Hunters who wait for hours in a ground blind need a chair that lets them follow game without getting up and without noise. The product is a heated folding swivel chair with a backrest and armrests. It is carried in over rough country, so it must hang from one shoulder and leave both hands free. In the blind it stands on soft, uneven or sloping ground and must be levelled there in poor light, with gloves on. Once set, the seat should stay where the sitter turns it.

The heating runs from the user's own USB power bank, which travels on the chair. The chair meets rain, mud, grit and frost.

We expect to sell 20,000 a year. The maker builds folding outdoor furniture. Any dedicated tool must pay for itself within a year's output, and the assembly line can't fit or adjust pieces by hand.

| Need | Target or limit |
|---|---|
| Sitter | 120 kg; 1.5 times that without permanent bend, at any height setting |
| Turning | full circle, either way, without end |
| Room to stand and turn in | circle of 1.0 m |
| Lowest seat height, over the unloaded cushion | 430 mm or less |
| Height adjustment for uneven ground | 70 mm or more |
| Armrests | front height adjustable by 25 mm or more; hold 200 N at the front end |
| Mass | 8 kg or less |
| Heating supply | USB-A port, 5 V, at most 2.4 A |
| Power bank to be carried | up to 160 x 72 x 25 mm |
| Weather | rain; -15 to 40 °C |
| Factory cost | 60 US dollars or less |

# The design

**What the sitter does to the chair**

A 120 kg sitter weighs 1,177 N, and the proof load is 1,766 N. On four level feet that is 441 N a foot. On rough ground two feet may carry everything, 883 N each. The seat turns, so the weight can lean in any direction. I take it as far as the middle of the line between two feet, where the chair begins to tip. As far out towards one foot, with the legs long, it puts at least 1,766 x 249 / 353 = 1,246 N on that foot.

**How many legs fit in a one-metre circle**

With the legs short, the feet stand 282 mm from the axis. Four legs then put the tipping line 199 mm out. Three legs never rock, but for the same 199 mm they need a foot radius of 399 mm. Letting the legs out adds 71 mm and the foot another 46, which makes 516 mm and leaves the circle. A fifth leg adds at least 0.5 kg of tube. I take four legs, splayed 40 degrees from the vertical.

Four separate latches would be awkward in the dark. Instead a link from each leg runs to one collar on the centre tube, so pulling one leg spreads all four. When open, the links rise 6 degrees towards the collar. The load pulls them taut and draws the collar down onto a 4 mm pin. An 8 mm snap button over the collar keeps the base open when the chair is lifted.

**Steel legs, because of the cost aim**

With the legs fully out, bending peaks just below the link's lug. When two feet carry everything, it is 883 N x 228 mm = 201 N·m. A 22 x 2.5 mm tube has a section modulus of 673 mm³, so it sees 299 MPa. S355 steel takes that; with a 1.8 mm wall it would see 376 MPa and yield. Welded aluminium, with a yield near 115 MPa beside the weld, needs about 32 x 3 mm. That would save 0.6 kg over four legs, but it asks for a larger hub and clamps and costs more. The cost aim decides for steel.

The inner leg is 16 x 2 mm. At the clamp it then carries 883 N x 92 mm over 275 mm³, or 295 MPa, where a 1.5 mm wall would see 358. Its lock holes and slot lie on the side of the tube, near the neutral axis. The arm posts use the same inner tube stock.

**Levelling with gloves on**

On two feet the proof load pushes 676 N along a leg. A friction clamp on wet paint, with a coefficient of 0.2 on two faces, would need 1.7 kN of squeeze. I use a 6 mm sprung plunger through both tubes instead. A 3.3 mm slot for the travel's stop screw runs through the row of holes, so in most holes the plunger bears on only 2.7 mm of the inner wall's edge: 676 / (2.7 x 2) = 125 MPa. Eleven holes at 11 mm give 110 mm of travel, in steps of 8 mm of height. A lever draws the plunger. Let go, it rides on the tube and drops into the next hole.

Each foot is 92 mm across and turns on a 25 mm ball, so it lies flat on a slope. An 8 mm steel dowel in the ball's stud carries bending up into the leg.

**Turning quietly, and coming apart**

A flat ball-bearing turntable is low, but its balls need sealing against grit, and it doesn't lift off. A spindle in plain acetal bushes does, and it uses the centre tube that the collar needs anyway. The seat's plate runs on the upper bush's flange. Friction there is about 0.2 x 1,177 N x 17 mm = 4 N·m, enough to hold a heading once the base is level and easily overcome with the feet.

The tipping line lies 249 mm out with the legs long, beyond the seat's front edge, so I take 440 N·m as the proof moment. The 28 x 4 mm spindle sees 276 MPa at the upper bush. A 1.5 mm wall would see 560 MPa and yield. The bushes' lands stand about 93 mm apart. A sprung pin in a neck of the spindle keeps the base on when the chair is lifted, and pulling its knob lets the seat lift off. At the neck the wall is only 1.8 mm, and 4.7 kN x 32 mm over 625 mm³ makes about 240 MPa.

The wider splay that a lower seat needs puts the tipping line 300 mm out, and 1,766 N x 300 mm = 530 N·m. The spindle is sized for that too: it would see 332 MPa at the upper bush and about 290 at the neck. With a 3.5 mm wall it would see 360 and about 375, and yield.

**A seat that sags without touching the frame**

A plywood seat is heavy and cold. I stretch coated cloth between rails 530 mm apart. Sleeves round plain tubes would have to be cut at every rivet and pivot. Extruded 6063 rails with a 6 mm groove take a 5 mm beaded welt through a 2.4 mm slot and leave their sides free.

The cloth pulls each rail inward with about 1.3 kN at 60 mm of sag (1,177 x 530 / (8 x 60)). The 1,335 N entered for the sling in the program is 13% more than this sitter's weight. Steel side plates and two cross members hold the rails apart. The cross members bow downward, which leaves 69 mm between the slack cloth and the top of the spindle. The 60 mm is assumed; if the cloth sags 69 mm or more under the proof load, it must be stiffer.

**Back and arms fold as one**

Rail, upright, armrest and post make a four-bar linkage on each side, so the back takes the arms with it as it folds. Open, the uprights' feet rest against nylon blocks. The posts lean 7.7 degrees rearward, so weight on the arms keeps the back open. The armrests run on 35 mm behind the uprights, so that in the blind the strap can be looped over one of them.

The posts want any height, not steps, and carry less: 200 N at the armrest's end puts about 250 N on the post. Here I use a cam and a TPU pad, whose grip isn't shown yet. If they slip, the arm sinks to its stop.

**Heat without a wire through the swivel**

The power bank sits in a pocket under the seat and turns with it. Two 5 W mats in parallel draw 10 W / 5 V = 2.0 A. They lie between foam and cover, so the foam keeps the heat towards the sitter. The controller is potted in a silicone button sewn under the seat.

**Processes at 20,000 a year**

Legs, links and posts are sawn and drilled from stock tube, the inner ones also slotted, and the spindle is sawn and turned. All are then coated, so sliding fits leave play for the paint. Plates, lugs and the flange are stamped, with webs wider than their thickness. The hub is die-cast with draft and cored bays. Clamps, levers, collar, feet and stops are moulded in glass-filled nylon with even walls. Four identical legs share each tool, which helps it pay back. Rails are extruded, then bent to a 420 mm radius. Cloth is die-cut and sewn. Screws, rivets, pins, round plugs, the keeper, the snap button, webbing, mats and the USB lead are bought.

**Order of assembly**

Weld and coat the frames. Sew the sling with its pads and electrics. Slide uprights and rails onto the welts, then rivet in the swivel frame and add the arms. Separately, press the bushes into the centre tube and screw it into the hub. Fit snap button, collar and stop pin, then the finished legs and links. Drop the seat into the base, screw in the keeper and thread the strap. Nothing is adjusted by hand.

**Check against the brief**

- **Sitter:** missed by the legs; the spindle's sum holds. When two feet carry the whole proof load, on rough ground or with the sitter far off centre, the outer leg sees 299 MPa and the inner leg 295, against a yield of 355. But 1,246 N on one foot makes 422 and 417, and about 500 in the stud's dowel (1,246 x 20 / 50). The wider splay below would take the two-foot figures to about 370 and 385. There 25 x 2 and 18 x 2 mm would see about 325 and 290, but 460 and 410 on one foot, so larger tubes and a stronger stud must be worked out. So must the hub, sling and seat frame at the proof load. The complete chair is to be tested.
- **Turning:** met; there is no stop and no wire to wind up. Loose, the 1.03 m strap would drag over the legs, so in the blind it is looped over an armrest's rear end. The 808 mm left from there to the far side spans 556 mm and falls 216. Even as a sharp V it hangs at most (√(808² - 556²) - 216) / 2 = 185 mm below its fixing, which is 0.21 m up, and the legs stay under 0.15 m there. The model shows the strap let down. Quietness is to be tested.
- **Room:** met; the armrests sweep 0.84 m and the feet, with the legs long, need 0.80 m.
- **Lowest seat height:** missed. The cushion's crown is 477 mm high unloaded, and its front edge about 438. Shorter legs would cure it but bring the tipping line in to about 172 mm. The legs must splay 51 degrees instead: 364 x (cos 40 - cos 51) = 50 mm lower. That takes longer links, and deeper lugs so that the collar, rising as the legs fold, stays clear of the hub. A twelfth lock hole, in an inner leg 11 mm longer, then keeps 76 mm of height adjustment, and the feet need 0.94 m.
- **Height adjustment:** met, 84 mm. Working the levers with gloves in poor light is to be tested.
- **Armrests:** adjustment met, 30 mm at the post. The hold isn't shown: I estimate 500 N of squeeze, which at the wet coefficient of 0.2 on two faces holds 200 N of the 250. Cam and pad must give at least 625 N, and the grip is to be tested.
- **Mass:** missed at 9.39 kg, the price of steel legs that can stand on two feet and of a thick spindle. The wider splay's leg tubes, links and clamps will weigh more. Aluminium legs would save no more than 0.6 of the 1.4 kg over, so I ask the buyer: may the chair weigh 9.5 kg, plus what the larger tubes add?
- **Heating supply:** met, 2.0 A. Without a limit I estimate 50 °C at the back mat. Over hours that can burn skin, so each mat's thermal cut-out opens at 40 °C, with a tolerance of 3 °C, and holds it to 43 °C or less where it sits. That is already the burn threshold for eight hours' contact (ISO 13732-1), so a lower setting must be chosen. Surface temperature is to be tested.
- **Power bank:** met; the pocket is 170 x 82 x 27 mm.
- **Carrying:** the strap is meant to leave both hands free; whether the folded chair hangs steady and stays shut is to be tested.
- **Weather:** to be tested.
- **Cost:** not costed, nor is it shown that each dedicated tool pays for itself within a year; both must be worked out before release. Steel tube, plain bushes and repeated mouldings serve it, but at the wider splay the larger inner leg will no longer share the arm posts' stock.

One more weak spot is leaning back. With the legs short, a 600 N sitter over the spindle resists 119 N·m. A push of 160 N on the back, 0.7 m up, already uses 112. That is too near a backward fall; the wider splay puts the tipping line at 234 mm and resists 140 N·m, which a tilt test must confirm. The model that follows doesn't have the wider splay yet, nor the hub, links, lugs, clamps and larger leg tubes that must be worked out with it. These, the open points above and the buyer's answer on mass hold up its release.

design.py (build123d, millimetres) builds the pieces and their assembly, and ends with product, the parts list, where each made piece names the folder of its shop programs. Its other words: bodies: what moves as one, the first standing still; joins: how the copies of a body hold; joints: a tree, each at 0 in the pose drawn; holds_by: the pair that keeps a setting, or hand, or load; lifted: off the floor for this move; flexible: thin and springy; stops: copies that meet at the end of a range; loops: pins that close a linkage; followers: pushed along until they touch; springs: their two ends; cables: drawn only; set: formed after fitting; along: threaded on before the wire is fixed; pushed: stays until it is moved on; slings: cloth or cord fast to two bodies; bends: pressed aside as the other moves; seat: steadied by a rider; in_place: wound, tied or threaded where it sits; carries: the load of its use; yearly: how many are made in a year; spec: the ratings, loads, sizes and flows of such a product; turn: leaves its place by turning. Part 1 of 3:

FILE: design.py
"""Heated folding swivel hunting chair."""
from functools import cache
from math import asin, atan2, cos, degrees, hypot, radians, sin, sqrt, tan

from build123d import *


DRAFT, CORE_DRAFT = 1, 0.6
SHANK, SHANK_TIGHT, SHANK_PLAY, LEAD_IN, BARB, BARB_PITCH = 7, 0.06, 0.3, 3, 0.3, 3  # plugs
BOLT_D, BOLT_HOLE, M4_HOLE, RIVET_PLAY = 6, 6.6, 4.5, 0.2
SIDES = (-1, 1)
UP, DOWN = ((Align.CENTER, Align.CENTER, end) for end in (Align.MIN, Align.MAX))

# Legs: lengths run down the leg from its pin
BASE_TURN, SPLAY, PIN_R, LEG_REACH, BALL_Z = -3, 40, 48, 364, 19
LEG_D, LEG_WALL, LEG_TOP, LEG_MOUTH = 22, 2.5, 12, 333
INNER_D, INNER_WALL, INNER_LEN, LEG_TRAVEL, GUIDE_LEN, GUIDE_PLAY = 16, 2, 180, 110, 6, 0.5
STUD_PIN, STUD_PIN_AT, STUD_CORE, STUD_CORE_LEN, STUD_CORE_AT, STUD_CORE_TIGHT = 3, 15, 8, 30, 13, 0.02  # a spring pin and a solid dowel
LUG_AT, LUG_OFF, LUG_T, LUG_GAP, EAR_R, EAR_GAP = 120, 30, 2, 13.5, 7.5, 11
LINK_D, LINK_WALL, LINK_LEN, LINK_END, LINK_RIVET, LINK_CAP, LINK_CAP_LEN = 10, 1.5, 72, 6, 5, 13, 16
COLLAR_D, COLLAR_H, COLLAR_PIN_R, COLLAR_W, COLLAR_PIN, COLLAR_PIN_LEN, COLLAR_PIN_TURN = 41, 22, 30.5, 19, 4, 40, -45
SNAP_D, SNAP_DOME, SNAP_PROUD, SNAP_T, SNAP_LEN, SNAP_ABOVE = 8, 5, 1.7, 0.5, 30, 3.2  # a spring button over the open collar
BALL_D, BALL_WEB, NECK_D, STUD_COLLAR_D, STUD_COLLAR_H, STUD_SHANK = 25, 4, 13, 19, 8, 21
FOOT_R, FOOT_H, FOOT_RIM, FOOT_WALL, FOOT_CHEEKS, FOOT_RIVET, FOOT_NOTCH = 46, 26, 3, 3, 31, 4, 15

# Hub and swivel
HUB_H, HUB_TOP, HUB_BOTTOM, HUB_BAY_R, HUB_ARCH_R, HUB_WALL = 44, (62, 17), (78, 18.2), 31, 10, 3.5  # a lobe's reach and half width
PIN_DOWN, PIN_D, PIN_LEN, PIN_BLIND, PIN_RUN_OUT, PIN_TIGHT, LEG_PLAY = 22, 6, 32, 16, 0.6, 0.01, 0.5
TUBE_D, TUBE_WALL, TUBE_UP, TUBE_DOWN, HUB_BORE = 35, 1.5, 40, 180, 35.2
FLANGE_D, FLANGE_BORE, FLANGE_T, FLANGE_SCREW_R = 66, TUBE_D + 0.3, 4, 26.5
HUB_SCREW, HUB_SCREW_LEN, RIB_DOWN, RIB_TURN, RIB_SEAT, RIB_W, RECESS_D = 5, 20, 31, -121, 36, 9.5, 11  # its tip clamps the centre tube
KEEPER_THREAD, KEEPER_LEN, KEEPER_PIN, KEEPER_STROKE, KEEPER_NECK, KEEPER_KNOB = 6, 20, 4, 4, 12, 14  # a sprung pull pin in the rear rib
SPINDLE_D, SPINDLE_WALL, SPINDLE_DOWN, SPINDLE_UP, SPINDLE_NECK, SPINDLE_TIP = 28, 4, 116, 32, (23.6, 6), (22.6, 6)  # diameter, length
BUSH_FLANGE_D, BUSH_FLANGE_T, BUSH_LEN, BUSH_LAND, BUSH_PLAY = 38, 3, 25, 15, 0.4

# Locks of legs and posts: lengths run from the clamp's mouth, offsets from the tube's axis
PIVOT_OFF, LEVER_W, LEVER_GAP, LEVER_RIVET, CLAMP_W, CLAMP_FLOOR, CLAMP_EAR_R, CLAMP_WALL = 22, 12.2, 12.6, 4, 19, 13, 5.8, 3
STOP_D, STOP_LEN, STOP_PILOT, STOP_HOLE, STOP_SEAT, SLOT_W = 3, 12, 2.5, 3.2, 18, 3.3  # a screw's tip in a slot keys the inner tube
# A leg's lever is sprung shut and holds a plunger through both tubes; lifted, its jaw draws the plunger out
LEG_CLAMP_LEN, LEG_LIP, LEG_PIVOT_AT, LEG_STOP_AT, LEG_LEVER, LEG_SWING, LEVER_BACK, GUARD_AT, GUARD_OFF = 66, 4, 15, 45, 34, 24, 7.2, 50, 27
PLUNGER_D, PLUNGER_LEN, PLUNGER_NOSE, PLUNGER_HEAD, PLUNGER_HEAD_H, PLUNGER_ARM, LOCK_HOLE, LEG_STEP = 6, 15, 0.6, 10.5, 2, 14, 6.2, 11
JAW_GAP, JAW_REACH, JAW_T, LEVER_HUB = 2.8, 10.5, 2.4, 4.4
SPRING_D, SPRING_WIRE, SPRING_COILS, SPRING_FREE, SPRING_ARM = 8, 1, 5, 17, 9.2
# A post's cam squeezes a pad against the inner post, through a steel shoe
POST_CLAMP_LEN, POST_LIP, POST_PIVOT_AT, POST_STOP_AT, POST_LEVER, POST_SWING, LEFT_LEVER_OPEN = 33, 2, 10, 24, 31, 90, 55
CAM_HIGH, CAM_HUB, CAM_R, CAM_PAST, CAM_ROOM, POST_BOSS = 7, 5.5, 3, 1, 7.6, 17.3
PAD_D, PAD_T, PAD_HOLE, PAD_SPIGOT, SHOE_T = 12, 5.3, 12.2, 4, 3

# Seat: stations run rearward along the rail from its crown, heights from the rail's centre line
CROWN, RAIL_X, RAIL_BEND, RAIL_FALL, RAIL_SLOPE, RAIL_NOSE, RAIL_TAIL = (-10, 450), 265, 420, 24, 7, 45, 205
RAIL_W, UPRIGHT_W, RAIL_H, RAIL_CORNER, RAIL_WALL = 20, 19, 30, 7, 1.6
GROOVE_D, GROOVE_AT, GROOVE_SLOT, BEAD_D, WELT_W = 6, 10, 2.4, 5, 25
POST_STATION, RIVET_STATIONS, PLATE_T = -122, (180, 242), 2.5
RAIL_RIVET, RAIL_RIVET_STATIONS = 5, (-15, 45)  # beside the cross members, against the sling's pull
CROSS_Y, CROSS_SIZE, CROSS_WALL, CROSS_BOW, MITRE_STOCK = (-55, 65), 25, 1.5, (52, 35, 80), 10  # rise, angle, radius
SPINDLE_PLATE, SPINDLE_PLATE_R, SPINDLE_PLATE_T, SEAT_BOLTS, BRIDGE_W = (88, 90), 8, 4, (68, 66), 46

# Back: stations run up the upright from its pivot
BACK_PIVOT, RECLINE, BACK_FOLD, UPRIGHT_UP, UPRIGHT_DOWN = (215, 504), 4, 92, 361, 57
BLOCK_AT, BLOCK_OFF, BLOCK_R, BLOCK_FOOT, BLOCK_WRAP = -52, 6, 7, 9.4, 3.5  # the back's stop, about its rivet
SPREADER_AT, SPREADER_D, SPREADER_WALL, SPREADER_BOW = 300, 22, 2, (60, 30, 100)

# Arms: lengths run forward from the rear pivot. The posts lean rearward, so that weight on the arms keeps the back open
ARM_X, ARM_STATION, ARM_RISE, ARM_W, ARM_H, ARM_WALL, ARM_FRONT, ARM_REAR = 300, 110, 4, 38, 14, 1.5, 408, 45  # in the blind the strap is looped over a rear end
FOAM_W, FOAM_H, FOAM_FROM = 51, 33, 75
BRACKET_AT, BRACKET_DROP, BRACKET_W, BRACKET_LEN, BRACKET_BASE, BRACKET_RIVET = 328, 28, 25, 44, 3, 5
BLIND_RIVET, BLIND_PITCH = 4, 32
POST_D, POST_WALL, POST_BELOW, POST_MOUTH, POST_TOP, POST_TRAVEL, SPACER_D = 19, 1.2, 15, 72, 8, 30, 14
POST_BOLT, POST_BOLT_LEN, POST_BOLT_THREAD = 8, 55, 11  # a shoulder screw, drawn tight against the side plate

# Cloth
CLOTH_T, TAPE_T, TAPE_W, SEAM, CREASE_R, FOAM_T, STITCH_IN = 1, 0.5, 8, 12, 2, 4.5, 22
MAT_T, MAT_W, MAT_STATIONS = 1, 200, (15, 115)
NOTCH_X, NOTCH_SEAT, NOTCH_BACK, NOTCH_R, NOTCH_BOUND = 235, 155, -2, 18, 52
BACK_PAD = [(172, -50), (160, 30), (157, 100), (171, 198), (193, 300)]  # half outline: across, station
BACK_CELLS = [((0, -39), (0, -22), (160, -39), (158, -26), 5), ((0, -20), (0, 12), (157, -24), (147, 84), 14),
              ((0, 14), (0, 72), (147, 86), (154, 157), 14), ((0, 74), (0, 141), (154, 159), (169, 238), 12),
              ((0, 143), (0, 215), (169, 240), (132, 290), 4), ((0, 217), (0, 290), (128, 289), (120, 291), 3)]
SEAT_PAD, SEAT_PAD_CORNER = [(145, -168), (145, -90), (145, 0), (155, 110), (172, 198)], 30
SEAT_CELLS = [((0, -157), (0, -106), (128, -153), (134, -26), 4), ((0, -104), (0, -26), (134, -24), (138, 54), 4),
              ((0, -24), (0, 54), (138, 56), (148, 134), 4), ((0, 56), (0, 186), (148, 136), (158, 186), 4)]
POCKET_X, POCKET_STATIONS, POCKET_DEPTH = (-45, 125), (-166, -84), 27  # for a power bank up to 160 x 72 x 25
BUTTON_AT, BOARD, BOARD_R, BUTTON_H, BUTTON_WALL, BUTTON_BRIM, POTTING_T = (205, -110), (40, 24, 1.2), 2, 9.5, 1.5, 5, 2.5
LEAD_X, SEAT_LEAD, BACK_LEAD, LEAD_HOLE, LEAD_D = 90, 27, 57, 6, 1.4
LEAD_SLEEVE, LEAD_GRIP = (LEAD_X, 60, 190), (238, -160, -130)  # across, from station to station
STRAP_W, STRAP_T, STRAP_Y, STRAP_LOOP_Z, STRAP_BAR, STRAP_SLOT, STRAP_SWING = 25, 1.2, 212, 394, 8, 4, 22
SHOULDER, SHOULDER_R, SHOULDER_AT, SHOULDER_SEWN = (180, 50, 5), 20, (18, 3), 150
STRAP_RUN = {-1: [(-242, 335, 20), (-221, 275, 32), (-196, 195, 36), (-160, 100, 38), (-115, 30, 30), (-88, 9, 10)],  # x, z, twist
             1: [(243, 340, -15), (226, 285, -28), (212, 240, -30), (187, 180, -35), (148, 100, -35), (132, 45, -10), (116, 12, -5)]}
USB_AT, USB_TILT = (280, -160, 359), 40

# Places that follow from the sizes
PIN_Z = BALL_Z + LEG_REACH * cos(radians(SPLAY))
HUB_Z = PIN_Z + PIN_DOWN
PLATE_Z = HUB_Z + TUBE_UP + BUSH_FLANGE_T
CROSS_Z = PLATE_Z + SPINDLE_PLATE_T + CROSS_SIZE / 2
PLATE_X = RAIL_X - RAIL_W / 2 - PLATE_T
ARC_FRONT, ARC_REAR = -RAIL_BEND * radians(RAIL_FALL), RAIL_BEND * radians(RAIL_SLOPE)
RAIL_FRONT, RAIL_REAR = ARC_FRONT - RAIL_NOSE, ARC_REAR + RAIL_TAIL
CLOTH_UNDER = RAIL_H / 2 + CLOTH_T
CLOTH_MID, CLOTH_TOP, CLOTH_W = CLOTH_UNDER + CLOTH_T / 2, CLOTH_UNDER + CLOTH_T, 2 * RAIL_X + CLOTH_T
PLUNGER_AT, LEG_BOSS = LEG_PIVOT_AT + PLUNGER_ARM, PIVOT_OFF - JAW_GAP - JAW_T
PLUNGER_OUT = Vector(-JAW_GAP, JAW_REACH).rotate(Axis.Z, -LEG_SWING).X + PLUNGER_HEAD_H
SPRING_LEN = PIVOT_OFF + LEVER_HUB - CLAMP_FLOOR
SHOE_IN, SHOE_OUT = CAM_HIGH - CAM_R - hypot(CAM_HIGH - CAM_R, CAM_PAST), CAM_HIGH - CAM_HUB
SPINDLE_NECK_Z = HUB_Z - RIB_DOWN - PLATE_Z
STUD_SHOULDER, STUD_BORE = LEG_REACH - LEG_MOUTH, STUD_CORE - STUD_CORE_TIGHT
LEG_SLOT_AT = PLUNGER_AT + LEG_STEP
LEG_SLOT_LEN = LEG_STOP_AT + LEG_TRAVEL - LEG_SLOT_AT
ALONG_X, ALONG_Y = Rot(0, 90, 0), Rot(-90, 0, 0)

hub_at = Pos(0, 0, HUB_Z) * Rot(0, 0, 45 + BASE_TURN)
ribs = [Rot(0, 0, RIB_TURN + turn) for turn in (0, 180)]
hub_screw_at, keeper_at = (rib * Pos(RIB_SEAT, 0, -RIB_DOWN) * ALONG_X for rib in ribs)
flange_screw_at = Rot(0, 0, 135) * Pos(FLANGE_SCREW_R, 0, 0)
lobes = [Rot(0, 0, 90 * k) for k in range(4)]
pins_at = [lobe * Pos(PIN_R, -side * PIN_BLIND, -PIN_DOWN) * Rot(-90 * side, 0, 0) for lobe, side in zip(lobes, (-1, 1, -1, 1))]
leg_in_hub = Pos(PIN_R, 0, -PIN_DOWN) * Rot(0, -SPLAY, 0)
lug_pin = (leg_in_hub * Pos(-LUG_OFF, 0, -LUG_AT)).position
LINK_SLOPE = degrees(asin(sqrt(1 - ((lug_pin.X - COLLAR_PIN_R) / LINK_LEN) ** 2)))
COLLAR_Z = lug_pin.Z + LINK_LEN * sin(radians(LINK_SLOPE))
COLLAR_STOP_Z = COLLAR_Z + (COLLAR_PIN - COLLAR_H) / 2
SNAP_Z = COLLAR_Z + COLLAR_H / 2 + SNAP_ABOVE
LUG_SHUT_R = (TUBE_D + LINK_CAP) / 2 + 0.6
LEG_FOLD = SPLAY - degrees(atan2(LUG_OFF, LUG_AT) + asin((LUG_SHUT_R - PIN_R) / hypot(LUG_AT, LUG_OFF)))
seat_at = Pos(0, *CROWN)
back_at = Pos(0, *BACK_PIVOT) * Rot(90 - RECLINE, 0, 0)


def on_seat(station, height=0, x=0):
    """A place over the rail's centre line, from the crown: y rearward, z out of the seat."""
    turn = min(max(station, ARC_FRONT), ARC_REAR) / RAIL_BEND
    return Pos(x, 0, -RAIL_BEND) * Rot(-degrees(turn), 0, 0) * Pos(0, station - turn * RAIL_BEND, RAIL_BEND + height)


def on_back(station, height=0, x=0):
    """A place in front of the upright's centre line, from the pivot."""
    return Pos(x, station, height)


def lift(opened):
    """How far a shoe has come out when its lever stands open by so many degrees."""
    return min((CAM_HIGH - CAM_R) * (1 - cos(radians(opened))) - CAM_PAST * sin(radians(opened)), SHOE_OUT)


def side_view(place):
    return (place.position.Y, place.position.Z)


back_in_seat = seat_at.inverse() * back_at
seam_line = Axis(on_seat(ARC_REAR, CLOTH_MID + CLOTH_T) * ALONG_Y)
CREASE = ARC_REAR + (seam_line.intersect(Plane(back_in_seat).offset(CLOTH_MID)) - seam_line.position).length
SLING_FRONT, SLING_REAR, SLING_TOP = RAIL_FRONT + TAPE_T, CREASE + SEAM, UPRIGHT_UP - TAPE_T
post_foot = side_view(seat_at * on_seat(POST_STATION))
rail_rivets = [side_view(seat_at * on_seat(s)) for s in RAIL_RIVET_STATIONS]
block_at = back_at * on_back(BLOCK_AT, RAIL_H / 2 + BLOCK_OFF)
hinge_rivets = [*(side_view(seat_at * on_seat(s)) for s in RIVET_STATIONS), BACK_PIVOT, side_view(block_at)]
arm_at = Pos((back_at * on_back(ARM_STATION)).position) * Rot(-ARM_RISE, 0, 0)
bracket_at = arm_at * Pos(0, -BRACKET_AT, -ARM_H / 2)
post_head = side_view(arm_at * Pos(0, -BRACKET_AT, -BRACKET_DROP))
post_way = Vector(post_head) - Vector(post_foot)
post_at = Pos(0, *post_foot) * Rot(-degrees(atan2(post_way.X, post_way.Y)), 0, 0)
POST_LEN = post_way.length
BRIDGE_LEN, CROSS_MID, SPINDLE_SEAT = CROSS_Y[1] - CROSS_Y[0] - CROSS_SIZE, sum(CROSS_Y) / 2, SPINDLE_D + 0.3
bolt_places = [(i * SEAT_BOLTS[0] / 2, CROSS_MID + j * SEAT_BOLTS[1] / 2) for i in SIDES for j in SIDES]


# Shapes that several pieces share

def rounded(w, h, r):
    """Circle, flat oval or rounded rectangle."""
    with BuildSketch() as s:
        if w < 2 * r + 0.01:
            Circle(w / 2)
        elif h < 2 * r + 0.01:
            SlotOverall(w, h)
        else:
            RectangleRounded(w, h, r)
    return s.sketch


def tube(d, wall, start, end, holes=()):
    """Round tube along z. A hole: its diameter, z, the angle it is drilled from, and whether it goes through both walls."""
    with BuildPart() as p:
        with BuildSketch(Plane.XY.offset(start)):
            Circle(d / 2)
            Circle(d / 2 - wall, mode=Mode.SUBTRACT)
        extrude(amount=end - start)
        for size, z, turn, both in holes:
            with Locations(Pos(0, 0, z) * Rot(0, 0, turn) * ALONG_X):
                Cylinder(size / 2, 2 * d, align=Align.CENTER if both else UP, mode=Mode.SUBTRACT)
    return p.part


def plug(head, head_h, edge, bore, shank=SHANK, shift=0, barbs=2, wall=1.9):
    """Hollow end plug: its head stands on z = 0; below, ring barbs on its shank are squeezed into a bore (w, h, r)"""
    def grown(by):
        return Pos(0, shift) * rounded(bore[0] + 2 * by, bore[1] + 2 * by, bore[2] + by)
    floor, fit = max(head_h - 2.5, 0), SHANK_TIGHT / 2
    with BuildPart() as p:
        extrude(rounded(*head), head_h, taper=DRAFT)
        fillet(p.edges().group_by(Axis.Z)[-1], edge)
        extrude(grown(fit), -shank)
        loft([Pos(0, 0, -shank) * grown(fit), Pos(0, 0, -shank - LEAD_IN) * grown(-2 * SHANK_PLAY)])
        for k in range(barbs):
            loft([Pos(0, 0, -k * BARB_PITCH - down) * grown(by) for down, by in ((1.5, BARB), (1.9, BARB), (3.3, -SHANK_PLAY))], ruled=True)
        loft([Pos(0, 0, -shank - LEAD_IN) * grown(-wall), Pos(0, 0, floor) * grown(-wall - (shank + LEAD_IN + floor) * tan(radians(DRAFT)))], mode=Mode.SUBTRACT)
    return p.part


def slotted(piece, start, length):
    """An inner tube with the slot for its stop screw, on +y"""
    with BuildPart() as p:
        add(piece)
        with BuildSketch(Plane.XZ):
            with Locations((0, start + length / 2)):
                SlotOverall(length + SLOT_W, SLOT_W, rotation=90)
        extrude(amount=-INNER_D, mode=Mode.SUBTRACT)
    return p.part


def bow_run(span, rise, angle, radius):
    """Where a bowed tube starts before it is mitred, its slanted straight and its middle one."""
    a = radians(angle)
    slant = (rise - radius * (1 - cos(a))) / sin(a) + MITRE_STOCK
    start = (-span / 2 - MITRE_STOCK * cos(a), rise + MITRE_STOCK * sin(a))
    return start, slant, -2 * (start[0] + slant * cos(a) + radius * sin(a))


def bowed(section, span, rise, angle, radius):
    """Tube along x with its middle on the origin. Its mitred ends rise more steeply than the loaded sling."""
    start, slant, middle = bow_run(span, rise, angle, radius)
    with BuildPart() as p:
        with BuildLine(Plane.XZ) as path:
            at = PolarLine(start, slant, -angle)
            for straight in (middle, slant):
                at = JernArc(at @ 1, at % 1, radius, angle)
                at = Line(at @ 1, at @ 1 + (at % 1) * straight)
        sweep(Pos(start[0], 0, start[1]) * Rot(0, angle, 0) * Plane.YZ.location * section, path.wire())
        Box(span, span, span, mode=Mode.INTERSECT)
    return p.part


def seat_line(start, end, height=0):
    knots = [start, *(s for s in (ARC_FRONT, ARC_REAR) if start < s < end), end]
    with BuildLine() as line:
        for a, b in zip(knots, knots[1:]):
            points = [on_seat(s, height).position for s in (a, (a + b) / 2, b)]
            ThreePointArc(points) if ARC_FRONT <= a < ARC_REAR else Line(points[::2])
    return line.wire()


def run(on, section, start, end):
    """A section (x across, y out of the cloth) carried along the seat or the back."""
    path = seat_line(start, end) if on is on_seat else Edge.make_line((0, start), (0, end))
    with BuildPart() as p:
        sweep(on(start) * Rot(90, 0, 0) * section, path)
    return p.part


def layer(on, start, end, low, high, width=CLOTH_W, x=0):
    with BuildSketch() as s:
        with Locations((x, (low + high) / 2)):
            Rectangle(width, high - low)
    return run(on, s.sketch, start, end)


# Base

def hub_outline(reach, half):
    with BuildSketch() as s:
        Rectangle(2 * reach, 2 * half)
        Rectangle(2 * half, 2 * reach)
        corners = s.vertices().sort_by_distance((0, 0))
        fillet(corners[:4], HUB_BAY_R)
        fillet(s.vertices().sort_by_distance((0, 0))[-8:], 5)
    return s.sketch


def rib_recess(place, reach=18):
    """The seat on a rib, and the cored hole under it."""
    with BuildPart() as p:
        with Locations(place):
            Cone(RECESS_D / 2, RECESS_D / 2 + reach * tan(radians(2)), reach, align=UP)
            Cone(1.4, 1.9, RIB_SEAT - TUBE_D / 2 + 2, align=DOWN)
    return p.part

def leg_arch():
    with BuildPart() as p:
        with Locations(Pos(HUB_TOP[0], 0, -HUB_H - 0.5) * ALONG_X):
            Cylinder(HUB_ARCH_R, HUB_H, align=UP)
    return p.part

def hub_casting():
    half = HUB_BOTTOM[1]
    with BuildSketch(Plane.XY.offset(-HUB_H)) as bays:  # cored between the leg pockets
        with PolarLocations(0, 4), Locations((half - 2, half - 2)):
            Rectangle(HUB_BAY_R, HUB_BAY_R, align=Align.MIN)
        with GridLocations(2 * (half + HUB_BAY_R), 2 * (half + HUB_BAY_R), 2, 2):
            Circle(HUB_BAY_R + HUB_WALL, mode=Mode.SUBTRACT)
        with Locations([rib * Pos(0, -RECESS_D / 2 - 0.5) for rib in ribs]):  # ribs for the screw and the keeper
            Rectangle(2 * RIB_SEAT, 17, align=Align.MIN, mode=Mode.SUBTRACT)
        fillet(bays.vertices(), 2)
    with BuildPart() as p:
        loft([Pos(0, 0, -HUB_H) * hub_outline(*HUB_BOTTOM), hub_outline(*HUB_TOP)])
        fillet(p.edges().group_by(Axis.Z)[-1], 3)
        for lobe in lobes:
            ends = ((-HUB_H, 20.7, HUB_BOTTOM[0] - HUB_WALL, LEG_D + 2.3), (-HUB_WALL, 21.7, HUB_TOP[0] - 2.5, LEG_D + 0.4))
            loft([lobe * Pos((a + b) / 2, 0, z) * rounded(b - a, w, 2) for z, a, b, w in ends], mode=Mode.SUBTRACT)
            add(lobe * leg_arch(), mode=Mode.SUBTRACT)
            with Locations(lobe * leg_in_hub):  # clear of the open leg, so that the link takes the load
                Cylinder(LEG_D / 2 + LEG_PLAY, 2 * HUB_H, align=DOWN, mode=Mode.SUBTRACT)
        extrude(bays.sketch, HUB_H - 6, dir=(0, 0, 1), taper=1.5, mode=Mode.SUBTRACT)
        with BuildSketch(*(rib * Pos(FLANGE_SCREW_R, 0, -HUB_WALL) for rib in ribs)):
            Rectangle(17, RIB_W)
        extrude(amount=HUB_WALL - HUB_H, taper=DRAFT)
        for rib in ribs:  # cored from under the flange and from below
            extrude(rib * Pos(FLANGE_D / 2 - 5.6, -0.5) * rounded(11, 7, 3.5), 7 - RIB_DOWN, taper=DRAFT, mode=Mode.SUBTRACT)
            extrude(rib * Pos(RIB_SEAT - 7, -0.5, -HUB_H) * rounded(16, 6, 3), HUB_H - RIB_DOWN - 7, taper=DRAFT, mode=Mode.SUBTRACT)
        with Locations((0, 0, -HUB_H)):
            Cone(HUB_BORE / 2 - 0.25, HUB_BORE / 2 - 0.9, HUB_H, align=UP, mode=Mode.SUBTRACT)
        add([rib_recess(hub_screw_at), rib_recess(keeper_at)], mode=Mode.SUBTRACT)
    return p.part


def make_hub():
    with BuildPart() as p:
        add(hub_casting())
        Cylinder(HUB_BORE / 2, HUB_H, align=DOWN, mode=Mode.SUBTRACT)
        for place, d in ((hub_screw_at, HUB_SCREW), (keeper_at, KEEPER_THREAD)):
            with Locations(place):
                Cylinder(d / 2, RIB_SEAT, align=DOWN, mode=Mode.SUBTRACT)
        with Locations(flange_screw_at):
            Cylinder(2, 8, align=DOWN, mode=Mode.SUBTRACT)
        with Locations([at * Pos(0, 0, -PIN_RUN_OUT) for at in pins_at]):  # blind, from the side bays
            Cylinder((PIN_D - PIN_TIGHT) / 2, PIN_LEN + 5, align=UP, mode=Mode.SUBTRACT)
    return p.part


CENTRE_HOLES = [(BOLT_HOLE, -RIB_DOWN, RIB_TURN + 180, False), (COLLAR_PIN, COLLAR_STOP_Z, COLLAR_PIN_TURN, True),
                (SNAP_D + 0.2, SNAP_Z, COLLAR_PIN_TURN + 90, False)]


def make_centre_tube():
    return tube(TUBE_D, TUBE_WALL, -TUBE_DOWN, TUBE_UP, CENTRE_HOLES)


def make_flange():
    with BuildPart() as p:
        Cylinder(FLANGE_D / 2, FLANGE_T, align=UP)
        Hole(FLANGE_BORE / 2)
        with Locations(flange_screw_at):
            Hole(M4_HOLE / 2)
    return p.part


def liner():
    """Plain bearing pressed into the centre tube from z = 0 downward. Its bore is relieved under the barb"""
    seat, bore, lean = TUBE_D / 2 - TUBE_WALL + SHANK_TIGHT / 2, (SPINDLE_D + BUSH_PLAY) / 2, BUSH_LAND * tan(radians(CORE_DRAFT))
    with BuildPart() as p:
        with BuildSketch(Plane.XZ):
            Polygon((bore, 0), (bore + lean, -BUSH_LAND), (bore + 0.5, -BUSH_LAND - 2), (bore + 0.6, -BUSH_LEN), (seat - 0.4, -BUSH_LEN),
                    (seat + 0.2, 4.5 - BUSH_LEN), (seat + 0.2, 5 - BUSH_LEN), (seat, 5 - BUSH_LEN), (seat, 0), align=None)
        revolve(axis=Axis.Z)
    return p.part


def make_bush():  # its flange carries the seat
    bore = (SPINDLE_D + BUSH_PLAY) / 2
    with BuildPart() as p:
        add(liner())
        with BuildSketch(Plane.XZ):
            Polygon((bore + 1.5, BUSH_FLANGE_T), (bore, BUSH_FLANGE_T - 1.5), (bore, 0), (BUSH_FLANGE_D / 2, 0), (BUSH_FLANGE_D / 2, BUSH_FLANGE_T), align=None)
        revolve(axis=Axis.Z)
    return p.part


def make_lower_sleeve():
    return liner()


def make_collar():
    with BuildPart() as p:
        with BuildSketch():
            Circle(COLLAR_D / 2)
            with PolarLocations(COLLAR_PIN_R - 2, 4):
                with GridLocations(0, (COLLAR_W + EAR_GAP) / 2, 1, 2):
                    Rectangle(3 * EAR_R, (COLLAR_W - EAR_GAP) / 2)
        extrude(amount=COLLAR_H / 2, both=True, taper=DRAFT)
        with BuildSketch(Plane.XZ):
            Rectangle(COLLAR_D / 2 + 0.5, COLLAR_H, align=(Align.MIN, Align.CENTER))
            SlotCenterPoint((COLLAR_PIN_R - 5, 0), (COLLAR_PIN_R + 1, 0), 2 * EAR_R)
        revolve(axis=Axis.Z, mode=Mode.INTERSECT)
        with BuildSketch():
            Circle(TUBE_D / 2 + 0.3)
        extrude(amount=COLLAR_H / 2, both=True, taper=-DRAFT, mode=Mode.SUBTRACT)
        with Locations([lobe * Pos(COLLAR_PIN_R, 0, 0) * ALONG_Y for lobe in lobes]):
            Cylinder((LINK_RIVET + RIVET_PLAY) / 2, COLLAR_W, mode=Mode.SUBTRACT)
        with BuildSketch(Plane.XY.offset(COLLAR_PIN - COLLAR_H / 2)):  # notched to rest on its stop pin
            Rectangle(COLLAR_D + 2, COLLAR_PIN + 1, rotation=COLLAR_PIN_TURN)
        extrude(amount=-COLLAR_PIN, taper=-5, mode=Mode.SUBTRACT)
    return p.part


LINK_HOLES = [(LINK_RIVET + RIVET_PLAY, z, 90, True) for z in (0, LINK_LEN)]
LEG_HOLES = [(PIN_D + 0.3, 0, 90, True), (LOCK_HOLE, PLUNGER_AT - LEG_MOUTH, 90, False), (STOP_HOLE, LEG_STOP_AT - LEG_MOUTH, 90, False)]
INNER_HOLES = [(STUD_PIN, STUD_PIN_AT, 90, True), *((LOCK_HOLE, PLUNGER_AT + out, 90, False) for out in range(0, LEG_TRAVEL + 1, LEG_STEP))]


def make_link():
    return tube(LINK_D, LINK_WALL, -LINK_END, LINK_LEN + LINK_END, LINK_HOLES)


def make_link_cap():
    """Over the link's outer end, about the lug's rivet."""
    mouth = LINK_END + 1.5 - LINK_CAP_LEN
    with BuildPart() as p:
        with Locations((0, 0, mouth)):
            Cone(LINK_CAP / 2 + 0.15, LINK_CAP / 2, LINK_CAP_LEN, align=UP)
            Cone(LINK_D / 2 + 0.25, LINK_D / 2 + 0.1, LINK_END - mouth, align=UP, mode=Mode.SUBTRACT)
        with Locations(ALONG_Y):
            Hole((LINK_RIVET + RIVET_PLAY) / 2)
    return p.part


def make_outer_leg():
    return tube(LEG_D, LEG_WALL, LEG_LIP - LEG_MOUTH, LEG_TOP, LEG_HOLES)


def make_inner_leg():  # the slot keeps its row of holes under the plunger, and runs out in the second hole
    return slotted(tube(INNER_D, INNER_WALL, 0, INNER_LEN, INNER_HOLES), LEG_SLOT_AT, LEG_SLOT_LEN)


def make_guide_sleeve():
    head, bore = LEG_D - 2 * LEG_WALL - GUIDE_PLAY, INNER_D - 2 * INNER_WALL
    return plug((head, head, head / 2), GUIDE_LEN, 1, (bore, bore, bore / 2), shank=13, barbs=4)


LUG_EYE = LUG_OFF - LEG_D / 2


def make_lug():
    """Bent strip, its back on z = 0."""
    with BuildPart() as p:
        with BuildSketch(Plane.YZ):
            with Locations((0, LUG_OFF)):
                RectangleRounded(LUG_GAP + 2 * LUG_T, 2 * LUG_OFF, 2 * LUG_T)
                RectangleRounded(LUG_GAP, 2 * (LUG_OFF - LUG_T), LUG_T, mode=Mode.SUBTRACT)
        extrude(amount=EAR_R, both=True)
        with BuildSketch(Plane.XZ):
            SlotCenterPoint((0, 0), (0, LUG_EYE), 2 * EAR_R)
            with Locations((0, LUG_EYE)):
                Circle((LINK_RIVET + RIVET_PLAY) / 2, mode=Mode.SUBTRACT)
        extrude(amount=LUG_GAP, both=True, mode=Mode.INTERSECT)
    return p.part


def clamp_bore(d, length, lip):
    with BuildPart() as p:
        Cylinder(INNER_D / 2 + 0.2, lip, align=UP)
        if d == LEG_D:  # the stud's pin passes here
            Box(STUD_PIN + 1, INNER_D + 1.6, lip, align=UP)
        extrude(Pos(0, 0, lip) * rounded(d + 0.3, d + 0.3, d), length, taper=-CORE_DRAFT)
    return p.part


def clamp(d, length, pivot_at, spine):
    """Blank of a collar for a tube of diameter d, mouth on z = 0, with the lever's ears on +y; spine: their outline in y, z."""
    outer, lean = d / 2 + CLAMP_WALL, tan(radians(DRAFT))
    with BuildPart() as ears:
        with BuildSketch(Plane.YZ):
            Polygon(*spine, align=None)
            with Locations((PIVOT_OFF, pivot_at)):
                Circle(CLAMP_EAR_R)
        extrude(amount=CLAMP_W, both=True)
        with BuildSketch(Plane.XZ):
            Rectangle(CLAMP_W + 2 * PIVOT_OFF * lean, 3 * length)
        extrude(amount=-2 * PIVOT_OFF, taper=DRAFT, mode=Mode.INTERSECT)
    with BuildPart() as p:
        Cylinder(outer, length, align=UP)
        add(ears.part)
        with BuildSketch(Plane.XZ):
            with Locations((0, length / 2)):
                Rectangle(4 * outer, length)
        extrude(amount=2 * PIVOT_OFF, both=True, taper=CORE_DRAFT, mode=Mode.INTERSECT)
        with BuildSketch(Plane.XZ.offset(-CLAMP_FLOOR)):
            Rectangle(LEVER_GAP, 2 * GUARD_AT)
        extrude(amount=-PIVOT_OFF, taper=-CORE_DRAFT, mode=Mode.SUBTRACT)
        with Locations(Pos(0, PIVOT_OFF, pivot_at) * ALONG_X):
            Hole((LEVER_RIVET + RIVET_PLAY) / 2)
    return p.part


def side_recesses(side, depth=CLAMP_W):
    """The lever's guard and the ears' roots are cored from both sides."""
    guard = Plane((side * 1.5, GUARD_OFF - 8, LEG_CLAMP_LEN), (0, 1, 0), (side, 0, 0))
    ear = Plane((side * (CLAMP_W / 2 - 1.5), PIVOT_OFF, LEG_PIVOT_AT), (0, -1, 0), (side, 0, 0))
    with BuildPart() as p:
        extrude(guard * rounded(9.5, 2 * (LEG_CLAMP_LEN - GUARD_AT - 3.5), 1), depth, taper=-DRAFT)
        with Locations(ear), PolarLocations(6.5, 3, -40, 80, endpoint=True):
            Cylinder(1.2, depth, align=UP)
    return p.part


def stop_boss(place, root):
    with BuildPart() as p:
        with Locations(place):
            Cone(3.7, 3.5, STOP_SEAT - root, align=DOWN)
    return p.part


leg_stop_at, post_stop_at = Pos(0, STOP_SEAT, LEG_STOP_AT) * ALONG_Y, Pos(STOP_SEAT, 0, POST_STOP_AT) * ALONG_X
spring_at = Pos(0, CLAMP_FLOOR, LEG_PIVOT_AT - SPRING_ARM) * ALONG_Y


def make_leg_clamp():
    spine = [(0, 1), (CLAMP_FLOOR, 2), (PIVOT_OFF, LEG_PIVOT_AT - 6), (PIVOT_OFF + 1, LEG_PIVOT_AT + 5), (PIVOT_OFF - 1, GUARD_AT),
             (GUARD_OFF, GUARD_AT + 1), (GUARD_OFF, LEG_CLAMP_LEN - 3), (GUARD_OFF - 3, LEG_CLAMP_LEN), (0, LEG_CLAMP_LEN)]
    with BuildPart() as p:
        add(clamp(LEG_D, LEG_CLAMP_LEN, LEG_PIVOT_AT, spine))
        add([side_recesses(side) for side in SIDES], mode=Mode.SUBTRACT)
        with BuildSketch(Plane.XZ.offset(-CLAMP_FLOOR)):  # a boss guides the plunger over all its stroke
            with Locations((0, PLUNGER_AT - 1.5)):
                RectangleRounded(PLUNGER_HEAD - 0.5, PLUNGER_HEAD + 4, 2)
        extrude(amount=CLAMP_FLOOR - LEG_BOSS, taper=DRAFT)
        with Locations(Pos(0, LEG_BOSS, PLUNGER_AT) * ALONG_Y):
            Cylinder(LOCK_HOLE / 2, LEG_BOSS, align=DOWN, mode=Mode.SUBTRACT)
        with Locations(spring_at):
            Cone(2.7, 2, 2.5, align=UP)
        add(stop_boss(leg_stop_at, CLAMP_FLOOR))
        with Locations(leg_stop_at):
            Cylinder(STOP_PILOT / 2, STOP_LEN, align=DOWN, mode=Mode.SUBTRACT)
        add(clamp_bore(LEG_D, LEG_CLAMP_LEN, LEG_LIP), mode=Mode.SUBTRACT)
    return p.part


@cache
def make_right_clamp():
    spine = [(0, 1), (PIVOT_OFF, POST_PIVOT_AT - 6), (PIVOT_OFF, POST_PIVOT_AT + 6), (CLAMP_FLOOR + 1, POST_PIVOT_AT + 9),
             (CLAMP_FLOOR - 2, POST_CLAMP_LEN - 2), (0, POST_CLAMP_LEN - 1)]
    with BuildPart() as boss:  # guides shoe and pad, and is hollowed for the cam
        with Locations(Pos(0, POST_BOSS, POST_PIVOT_AT) * ALONG_Y):
            Cone(8.3, 8.1, POST_BOSS - POST_D / 2, align=DOWN)
        with Locations(Pos(0, PIVOT_OFF, POST_PIVOT_AT) * ALONG_X):
            Hole(CAM_ROOM)
    with BuildPart() as p:
        add([clamp(POST_D, POST_CLAMP_LEN, POST_PIVOT_AT, spine), boss.part, stop_boss(post_stop_at, POST_D / 2 + 1)])
        with Locations(Pos(0, 0, POST_PIVOT_AT) * ALONG_Y):
            Cylinder(PAD_HOLE / 2, PIVOT_OFF, align=UP, mode=Mode.SUBTRACT)
        with Locations(post_stop_at):  # on the rear
            Cylinder(STOP_PILOT / 2, STOP_LEN, align=DOWN, mode=Mode.SUBTRACT)
        add(clamp_bore(POST_D, POST_CLAMP_LEN, POST_LIP), mode=Mode.SUBTRACT)
    return p.part


def make_left_clamp():
    return mirror(make_right_clamp(), Plane.YZ)


def paddle(outline, length, width):
    """A lever's handle, with rounded corners at its tip."""
    with BuildPart() as p:
        with BuildSketch():
            Polygon(*outline, align=None)
        extrude(amount=width / 2, both=True, taper=DRAFT)
        extrude(Plane.YZ * rounded(2 * length + 1, width + 1, 6), PIVOT_OFF, both=True, mode=Mode.INTERSECT)
    return p.part


def make_leg_lever():
    """Shut, about its rivet along z: the tube lies toward -x, the handle along y. The jaw takes the plunger's head and lies on
    the boss; the spring stands under the nose, whose hook lands on the clamp when the plunger is out."""
    back, throat, under = LEVER_BACK, PLUNGER_ARM - PLUNGER_HEAD / 2 - 0.75, -JAW_GAP - JAW_T
    hook = [Vector(CLAMP_FLOOR - PIVOT_OFF, y - LEG_PIVOT_AT).rotate(Axis.Z, LEG_SWING) for y in (1.2, -1.3)]
    with BuildPart() as p:
        with BuildSketch() as s:
            Polygon((back, hook[1].Y), (back, PLUNGER_ARM), (4, PLUNGER_ARM), (0, JAW_REACH), (0, throat), (-JAW_GAP, throat), (-JAW_GAP, JAW_REACH),
                    (-JAW_GAP - 0.8, JAW_REACH - 0.3), (under, JAW_REACH - 1.3), (under, 3), (-3, 0), (0, -LEVER_HUB + 0.5), (LEVER_HUB, -LEVER_HUB),
                    (LEVER_HUB, hook[0].Y + 0.5), *((v.X, v.Y) for v in hook), align=None)
            fillet(s.vertices().group_by(Axis.X)[-1].sort_by(Axis.Y)[0], 2)
            Circle(LEVER_HUB)
        extrude(amount=LEVER_W / 2, both=True, taper=CORE_DRAFT)
        add(paddle([(4, throat), (back - 0.2, throat), (back - 0.2, PLUNGER_ARM), (6.2, LEG_LEVER - 3), (6.7, LEG_LEVER - 2), (6.7, LEG_LEVER), (3.4, LEG_LEVER)],
                   LEG_LEVER, CLAMP_W - 2))
        with Locations(Pos(LEVER_HUB + 0.5, -SPRING_ARM) * Rot(0, -90, 0)):
            Cone(2.6, 1.6, 2.5, align=UP)
        Hole((LEVER_RIVET + RIVET_PLAY) / 2)
        with Locations((2.8, 4.8), (3.6, 9.6)):  # cored
            Hole(1.2)
    return p.part


def make_post_lever():
    """Shut, about its rivet along z: the cam has just passed its highest point, and its flat lies on the shoe, toward -x.
    After a quarter turn the horn lands on the boss."""
    boss, tip = PIVOT_OFF - POST_BOSS, POST_LEVER
    with BuildPart() as p:
        with BuildSketch() as s:
            Polygon((-CAM_HIGH, -CAM_R - CAM_PAST), (0, -CAM_R - CAM_PAST), (0, 3.5), (-CAM_HIGH, 3.5), align=None)
            fillet(s.vertices().group_by(Axis.X)[0].sort_by(Axis.Y)[0], CAM_R)
            fillet(s.vertices().group_by(Axis.Y)[-1].sort_by(Axis.X)[0], CAM_R / 2)
            Circle(CAM_HUB)
            Polygon((2, -boss), (CAM_HIGH, -boss), (CAM_HIGH, 1 - boss), (4, 2), (-1, 11), (0.2 - boss, 11), (0.2 - boss, 0), align=None)
        extrude(amount=LEVER_W / 2, both=True, taper=CORE_DRAFT)
        add(paddle([(0.4 - boss, 9), (-1.2, 9), (-1.2, tip - 3), (2, tip - 2), (2, tip), (0.4 - boss, tip)], tip, CLAMP_W - 4))
        Hole((LEVER_RIVET + RIVET_PLAY) / 2)
    return p.part


PLUNGER = [(0, -PLUNGER_LEN), (PLUNGER_D / 2 - PLUNGER_NOSE, -PLUNGER_LEN), (PLUNGER_D / 2, PLUNGER_NOSE - PLUNGER_LEN), (PLUNGER_D / 2, 0),
           (PLUNGER_HEAD / 2, 0), (PLUNGER_HEAD / 2, PLUNGER_HEAD_H), (0, PLUNGER_HEAD_H)]


def make_plunger():
    with BuildPart() as p:
        with BuildSketch(Plane.XZ):
            Polygon(*PLUNGER, align=None)
        revolve(axis=Axis.Z)
    return p.part


def make_lock_spring():
    return tube(SPRING_D, SPRING_WIRE, 0, SPRING_LEN)


def make_shoe():
    with BuildPart() as p:
        Cylinder(PAD_D / 2, SHOE_T, align=UP)
        Hole(PAD_SPIGOT / 2)
    return p.part


def make_brake_pad():
    with BuildPart() as p:
        Cone(PAD_D / 2 - 0.2, PAD_D / 2, PAD_T + 3, align=DOWN)
        with Locations(Pos(0, 0, -PAD_T - INNER_D / 2) * ALONG_Y):
            Cylinder(INNER_D / 2, 2 * PAD_D, mode=Mode.SUBTRACT)
        Cylinder(PAD_SPIGOT / 2 + 0.05, SHOE_T - 0.5, align=UP)
    return p.part


def stud_core():
    with BuildPart() as p:
        with Locations((0, 0, STUD_CORE_AT - 4)):
            Cone(2.8, 3.8, STUD_SHOULDER + STUD_SHANK - STUD_CORE_AT + 4, align=UP)
    return p.part


stud_pin_at = Pos(0, 0, STUD_SHOULDER + STUD_PIN_AT) * ALONG_Y


def stud_moulding():
    top, shank, under = STUD_SHOULDER + STUD_SHANK, INNER_D / 2 - INNER_WALL - SHANK_PLAY / 2, STUD_SHOULDER - STUD_COLLAR_H
    with BuildPart() as p:
        Sphere(BALL_D / 2)
        with BuildSketch(Plane.XZ):
            Polygon((0, 0), (NECK_D / 2, 0), (NECK_D / 2, under - 1), (STUD_COLLAR_D / 2, under + 1), (STUD_COLLAR_D / 2, STUD_SHOULDER),
                    (shank, STUD_SHOULDER), (shank, top - 2), (shank - 0.8, top), (0, top), align=None)
            fillet(vertices().sort_by_distance((NECK_D / 2, under - 1))[0], 2)
        revolve(axis=Axis.Z)
        add(stud_core(), mode=Mode.SUBTRACT)
        with Locations([Rot(turn, 0, 0) * Pos(0, 0, BALL_WEB / 2) for turn in (-90, 90)]):  # hollow beside its web, so the foot can lean
            Cone(7.5, 8, BALL_D / 2, align=UP, mode=Mode.SUBTRACT)
        with Locations(ALONG_Y):
            Cylinder(FOOT_RIVET / 2 + 0.5, BALL_D, mode=Mode.SUBTRACT)
    return p.part


def make_ball_stud():
    with BuildPart() as p:
        add(stud_moulding())
        with Locations((0, 0, STUD_CORE_AT)):  # a steel core carries the bending from the neck into the leg
            Cylinder(STUD_BORE / 2, STUD_SHOULDER + STUD_SHANK, align=UP, mode=Mode.SUBTRACT)
            Cone(0, STUD_BORE / 2, 0.3 * STUD_BORE, align=DOWN, mode=Mode.SUBTRACT)
        with Locations(stud_pin_at):
            Hole(STUD_PIN / 2)
    return p.part

def foot_outline(r, scallop):
    """Four lobes, with a hollow between each two."""
    with BuildSketch() as s:
        with BuildLine():
            for k in range(4):
                at = lambda radius, turn: Vector(radius, 0).rotate(Axis.Z, 90 * k + turn)
                ThreePointArc(at(r, -22), at(r, 0), at(r, 22))
                ThreePointArc(at(r, 22), at(r * (1 - scallop), 45), at(r, 68))
        make_face()
        fillet(s.vertices(), r / 6)
    return s.sketch


def foot_eye(side, reach=FOOT_R / 2):
    """The rivet's hole in one cheek, and the recess for its head."""
    with BuildPart() as p:
        with Locations(Pos(0, side * FOOT_CHEEKS / 2, BALL_Z) * Rot(-90 * side, 0, 0)):
            Cylinder((FOOT_RIVET + RIVET_PLAY) / 2, 4, align=DOWN)
            Cone(3.8, 3.8 + reach * tan(radians(DRAFT)), reach, align=UP)
    return p.part


def make_foot():
    cup, top_r = BALL_D / 2 + 0.15, FOOT_CHEEKS / 2 + 1.5
    levels = [(0, FOOT_R + 0.1, 0.17), (FOOT_RIM, FOOT_R, 0.17), (15, 29, 0.26), (FOOT_H, top_r, 0.09)]
    inside = [(0, FOOT_R - 4, 0.19), (12.5, 26.5, 0.29), (19, 19, 0.24)]
    with BuildPart() as hollow:  # ribbed underneath
        loft([Pos(0, 0, z) * foot_outline(r, scallop) for z, r, scallop in inside], ruled=True)
        with Locations((0, 0, BALL_Z)):
            Sphere(cup + FOOT_WALL, mode=Mode.SUBTRACT)
        with Locations((0, 0, FOOT_NOTCH - FOOT_WALL)):
            Box(2 * FOOT_R, NECK_D + 8, FOOT_H, align=UP, mode=Mode.SUBTRACT)
        with BuildSketch():
            Rectangle(2 * FOOT_R, 2)
            Rectangle(2, 2 * FOOT_R)
        extrude(amount=FOOT_H, taper=-DRAFT, mode=Mode.SUBTRACT)
    with BuildPart() as p:
        loft([Pos(0, 0, z) * foot_outline(r, scallop) for z, r, scallop in levels], ruled=True)
        add(hollow.part, mode=Mode.SUBTRACT)
        with BuildSketch(Plane.XZ):
            with Locations((0, BALL_Z)):
                Circle(cup)
            Polygon((0, BALL_Z), (cup, BALL_Z), (cup + 0.3, FOOT_H), (0, FOOT_H), align=None)
            split(bisect_by=Plane.YZ)
        revolve(axis=Axis.Z, mode=Mode.SUBTRACT)
        with BuildSketch(Plane.XY.offset(FOOT_NOTCH)):
            Rectangle(2 * FOOT_R, NECK_D + 1.5)
        extrude(amount=FOOT_H, taper=-5, mode=Mode.SUBTRACT)
        add([foot_eye(side) for side in SIDES], mode=Mode.SUBTRACT)
    return p.part


# Seat and back frames

def make_spindle():  # its tip pushes the keeper back, which then drops into the neck
    (neck, width), (tip, lead), r = SPINDLE_NECK, SPINDLE_TIP, SPINDLE_D / 2
    with BuildPart() as p:
        add(tube(SPINDLE_D, SPINDLE_WALL, -SPINDLE_DOWN, SPINDLE_UP))
        with BuildSketch(Plane.XZ):
            Polygon((tip / 2, -SPINDLE_DOWN), (r, -SPINDLE_DOWN), (r, lead - SPINDLE_DOWN), align=None)
            with Locations((neck / 2, SPINDLE_NECK_Z)):
                Rectangle(r, width, align=(Align.MIN, Align.CENTER))
        revolve(axis=Axis.Z, mode=Mode.SUBTRACT)
    return p.part


def make_spindle_plate():
    with BuildPart() as p:
        extrude(Pos(0, CROSS_MID) * rounded(*SPINDLE_PLATE, SPINDLE_PLATE_R), SPINDLE_PLATE_T)
        Hole(SPINDLE_SEAT / 2)
        with Locations(bolt_places):
            Hole(BOLT_HOLE / 2)
    return p.part


def make_bridge():
    """Hat section between the cross members, crown down: it takes the spindle's plate and steadies its top"""
    wall, brim = (BRIDGE_W - PLATE_T) / 2, CROSS_SIZE - PLATE_T / 2
    half = [(wall, PLATE_T / 2), (wall, brim), (SPINDLE_PLATE[0] / 2, brim)]
    with BuildPart() as p:
        with BuildLine(Plane.YZ.offset(-BRIDGE_LEN / 2)) as path:
            FilletPolyline([(-y, z) for y, z in half[::-1]] + half, radius=1.5 * PLATE_T)
        with BuildSketch(Plane.XZ.offset(SPINDLE_PLATE[0] / 2)):
            with Locations((0, brim)):
                Rectangle(BRIDGE_LEN, PLATE_T)
        sweep(path=path.wire())
        with Locations((-CROSS_MID, 0)):
            Hole(SPINDLE_SEAT / 2)
        with GridLocations(*SEAT_BOLTS[::-1], 2, 2):
            Hole(BOLT_HOLE / 2)
    return p.part


def make_cross_member():
    with BuildSketch() as s:
        RectangleRounded(CROSS_SIZE, CROSS_SIZE, 2 * CROSS_WALL)
        offset(amount=-CROSS_WALL, mode=Mode.SUBTRACT)
    return bowed(s.sketch, 2 * PLATE_X, *CROSS_BOW)


def from_pivot(y, z):
    return (y - BACK_PIVOT[0], z - BACK_PIVOT[1])


def plate(corners, holes):
    """Flat plate about the back's pivot, from corners (y, z, radius) and holes in the side view."""
    with BuildPart() as p:
        with BuildSketch():
            with BuildLine():
                FilletPolyline([from_pivot(y, z) for y, z, _ in corners], radius=[r for *_, r in corners], close=True)
            make_face()
            for at, d in holes:
                with Locations(from_pivot(*at)):
                    Circle(d / 2, mode=Mode.SUBTRACT)
        extrude(amount=PLATE_T)
    return p.part


HINGE_HOLES = [(at, BOLT_D + RIVET_PLAY / 2) for at in hinge_rivets]
HINGE_PLATE = [(153, 419, 6), (246, 408, 10), (229, 517, 12), (206, 517, 9), (175, 453, 10), (156, 442, 6)]  # outline from the side
# The side plate's neck leaves room for the folded sling
SIDE_PLATE = [(-148, 417, 8), (-90, 412, 30), (175, 410, 15), *((y, STRAP_LOOP_Z - STRAP_BAR / 2, 10) for y in (190, 235)),
              (247, 411, 12), (245, 491, 30), (227, 517, 10), (203, 517, 10), (203, 493, 10), (221, 493, 4), (221, 481, 4),
              (186, 472, 15), (168, 441, 10), (0, 461, 300), (-80, 453, 200), (-144, 440, 8)]


def make_hinge_plate():
    return plate(HINGE_PLATE, HINGE_HOLES)


SIDE_HOLES = [*HINGE_HOLES, (post_foot, BOLT_D + RIVET_PLAY), *((at, RAIL_RIVET + RIVET_PLAY) for at in rail_rivets)]
SLOT_AT, SLOT_SIZE = from_pivot(STRAP_Y, STRAP_LOOP_Z + (STRAP_BAR + STRAP_SLOT) / 2), (STRAP_W + 2, STRAP_SLOT, 1.5)


def make_side_plate():
    with BuildPart() as p:
        add(plate(SIDE_PLATE, SIDE_HOLES))
        extrude(Pos(SLOT_AT) * rounded(*SLOT_SIZE), PLATE_T, mode=Mode.SUBTRACT)
    return p.part


def rail_section(width):
    """Extrusion with a groove for the sling's welt."""
    rib = GROOVE_D + 2 * RAIL_WALL
    with BuildSketch() as hollow:
        RectangleRounded(width - 2 * RAIL_WALL, RAIL_H - 2 * RAIL_WALL, RAIL_CORNER - RAIL_WALL)
        SlotCenterPoint((0, RAIL_H), (0, GROOVE_AT), rib, mode=Mode.SUBTRACT)
        fillet(hollow.vertices().group_by(Axis.Y)[-1], 1)
    with BuildSketch() as s:
        RectangleRounded(width, RAIL_H, RAIL_CORNER)
        add(hollow.sketch, mode=Mode.SUBTRACT)
        with Locations((0, GROOVE_AT)):
            Circle(GROOVE_D / 2, mode=Mode.SUBTRACT)
            Rectangle(GROOVE_SLOT, RAIL_H, align=(Align.CENTER, Align.MIN), mode=Mode.SUBTRACT)
    return s.sketch


RAIL_HOLES = [(POST_STATION, POST_BOLT + 0.1), *((s, RAIL_RIVET + RIVET_PLAY) for s in RAIL_RIVET_STATIONS), *((s, BOLT_D + RIVET_PLAY) for s in RIVET_STATIONS)]
UPRIGHT_HOLES = [(0, BOLT_D + 0.4), (ARM_STATION, BOLT_HOLE)]


def rail(on, width, start, end, holes):
    with BuildPart() as p:
        add(run(on, rail_section(width), start, end))
        for station, d in holes:
            with Locations(on(station) * ALONG_X):
                Hole(d / 2)
    return p.part


def make_rail():
    return rail(on_seat, RAIL_W, RAIL_FRONT, RAIL_REAR, RAIL_HOLES)


def make_upright():
    return rail(on_back, UPRIGHT_W, -UPRIGHT_DOWN, UPRIGHT_UP, UPRIGHT_HOLES)


SHANK_H = RAIL_H / 2 + GROOVE_AT - GROOVE_D / 2 - 2 * RAIL_WALL  # a plug's shank fills the hollow under the groove
SHANK_SHIFT = RAIL_WALL + (SHANK_H - RAIL_H) / 2


def rail_plug(width, head_h, edge):
    return plug((width - 0.4, RAIL_H, RAIL_CORNER), head_h, edge, (width - 2 * RAIL_WALL, SHANK_H, RAIL_CORNER - RAIL_WALL), shift=SHANK_SHIFT)


def make_rail_plug():
    return rail_plug(RAIL_W, 3, 1.5)


def make_top_cap():
    return rail_plug(UPRIGHT_W, 2, 1)
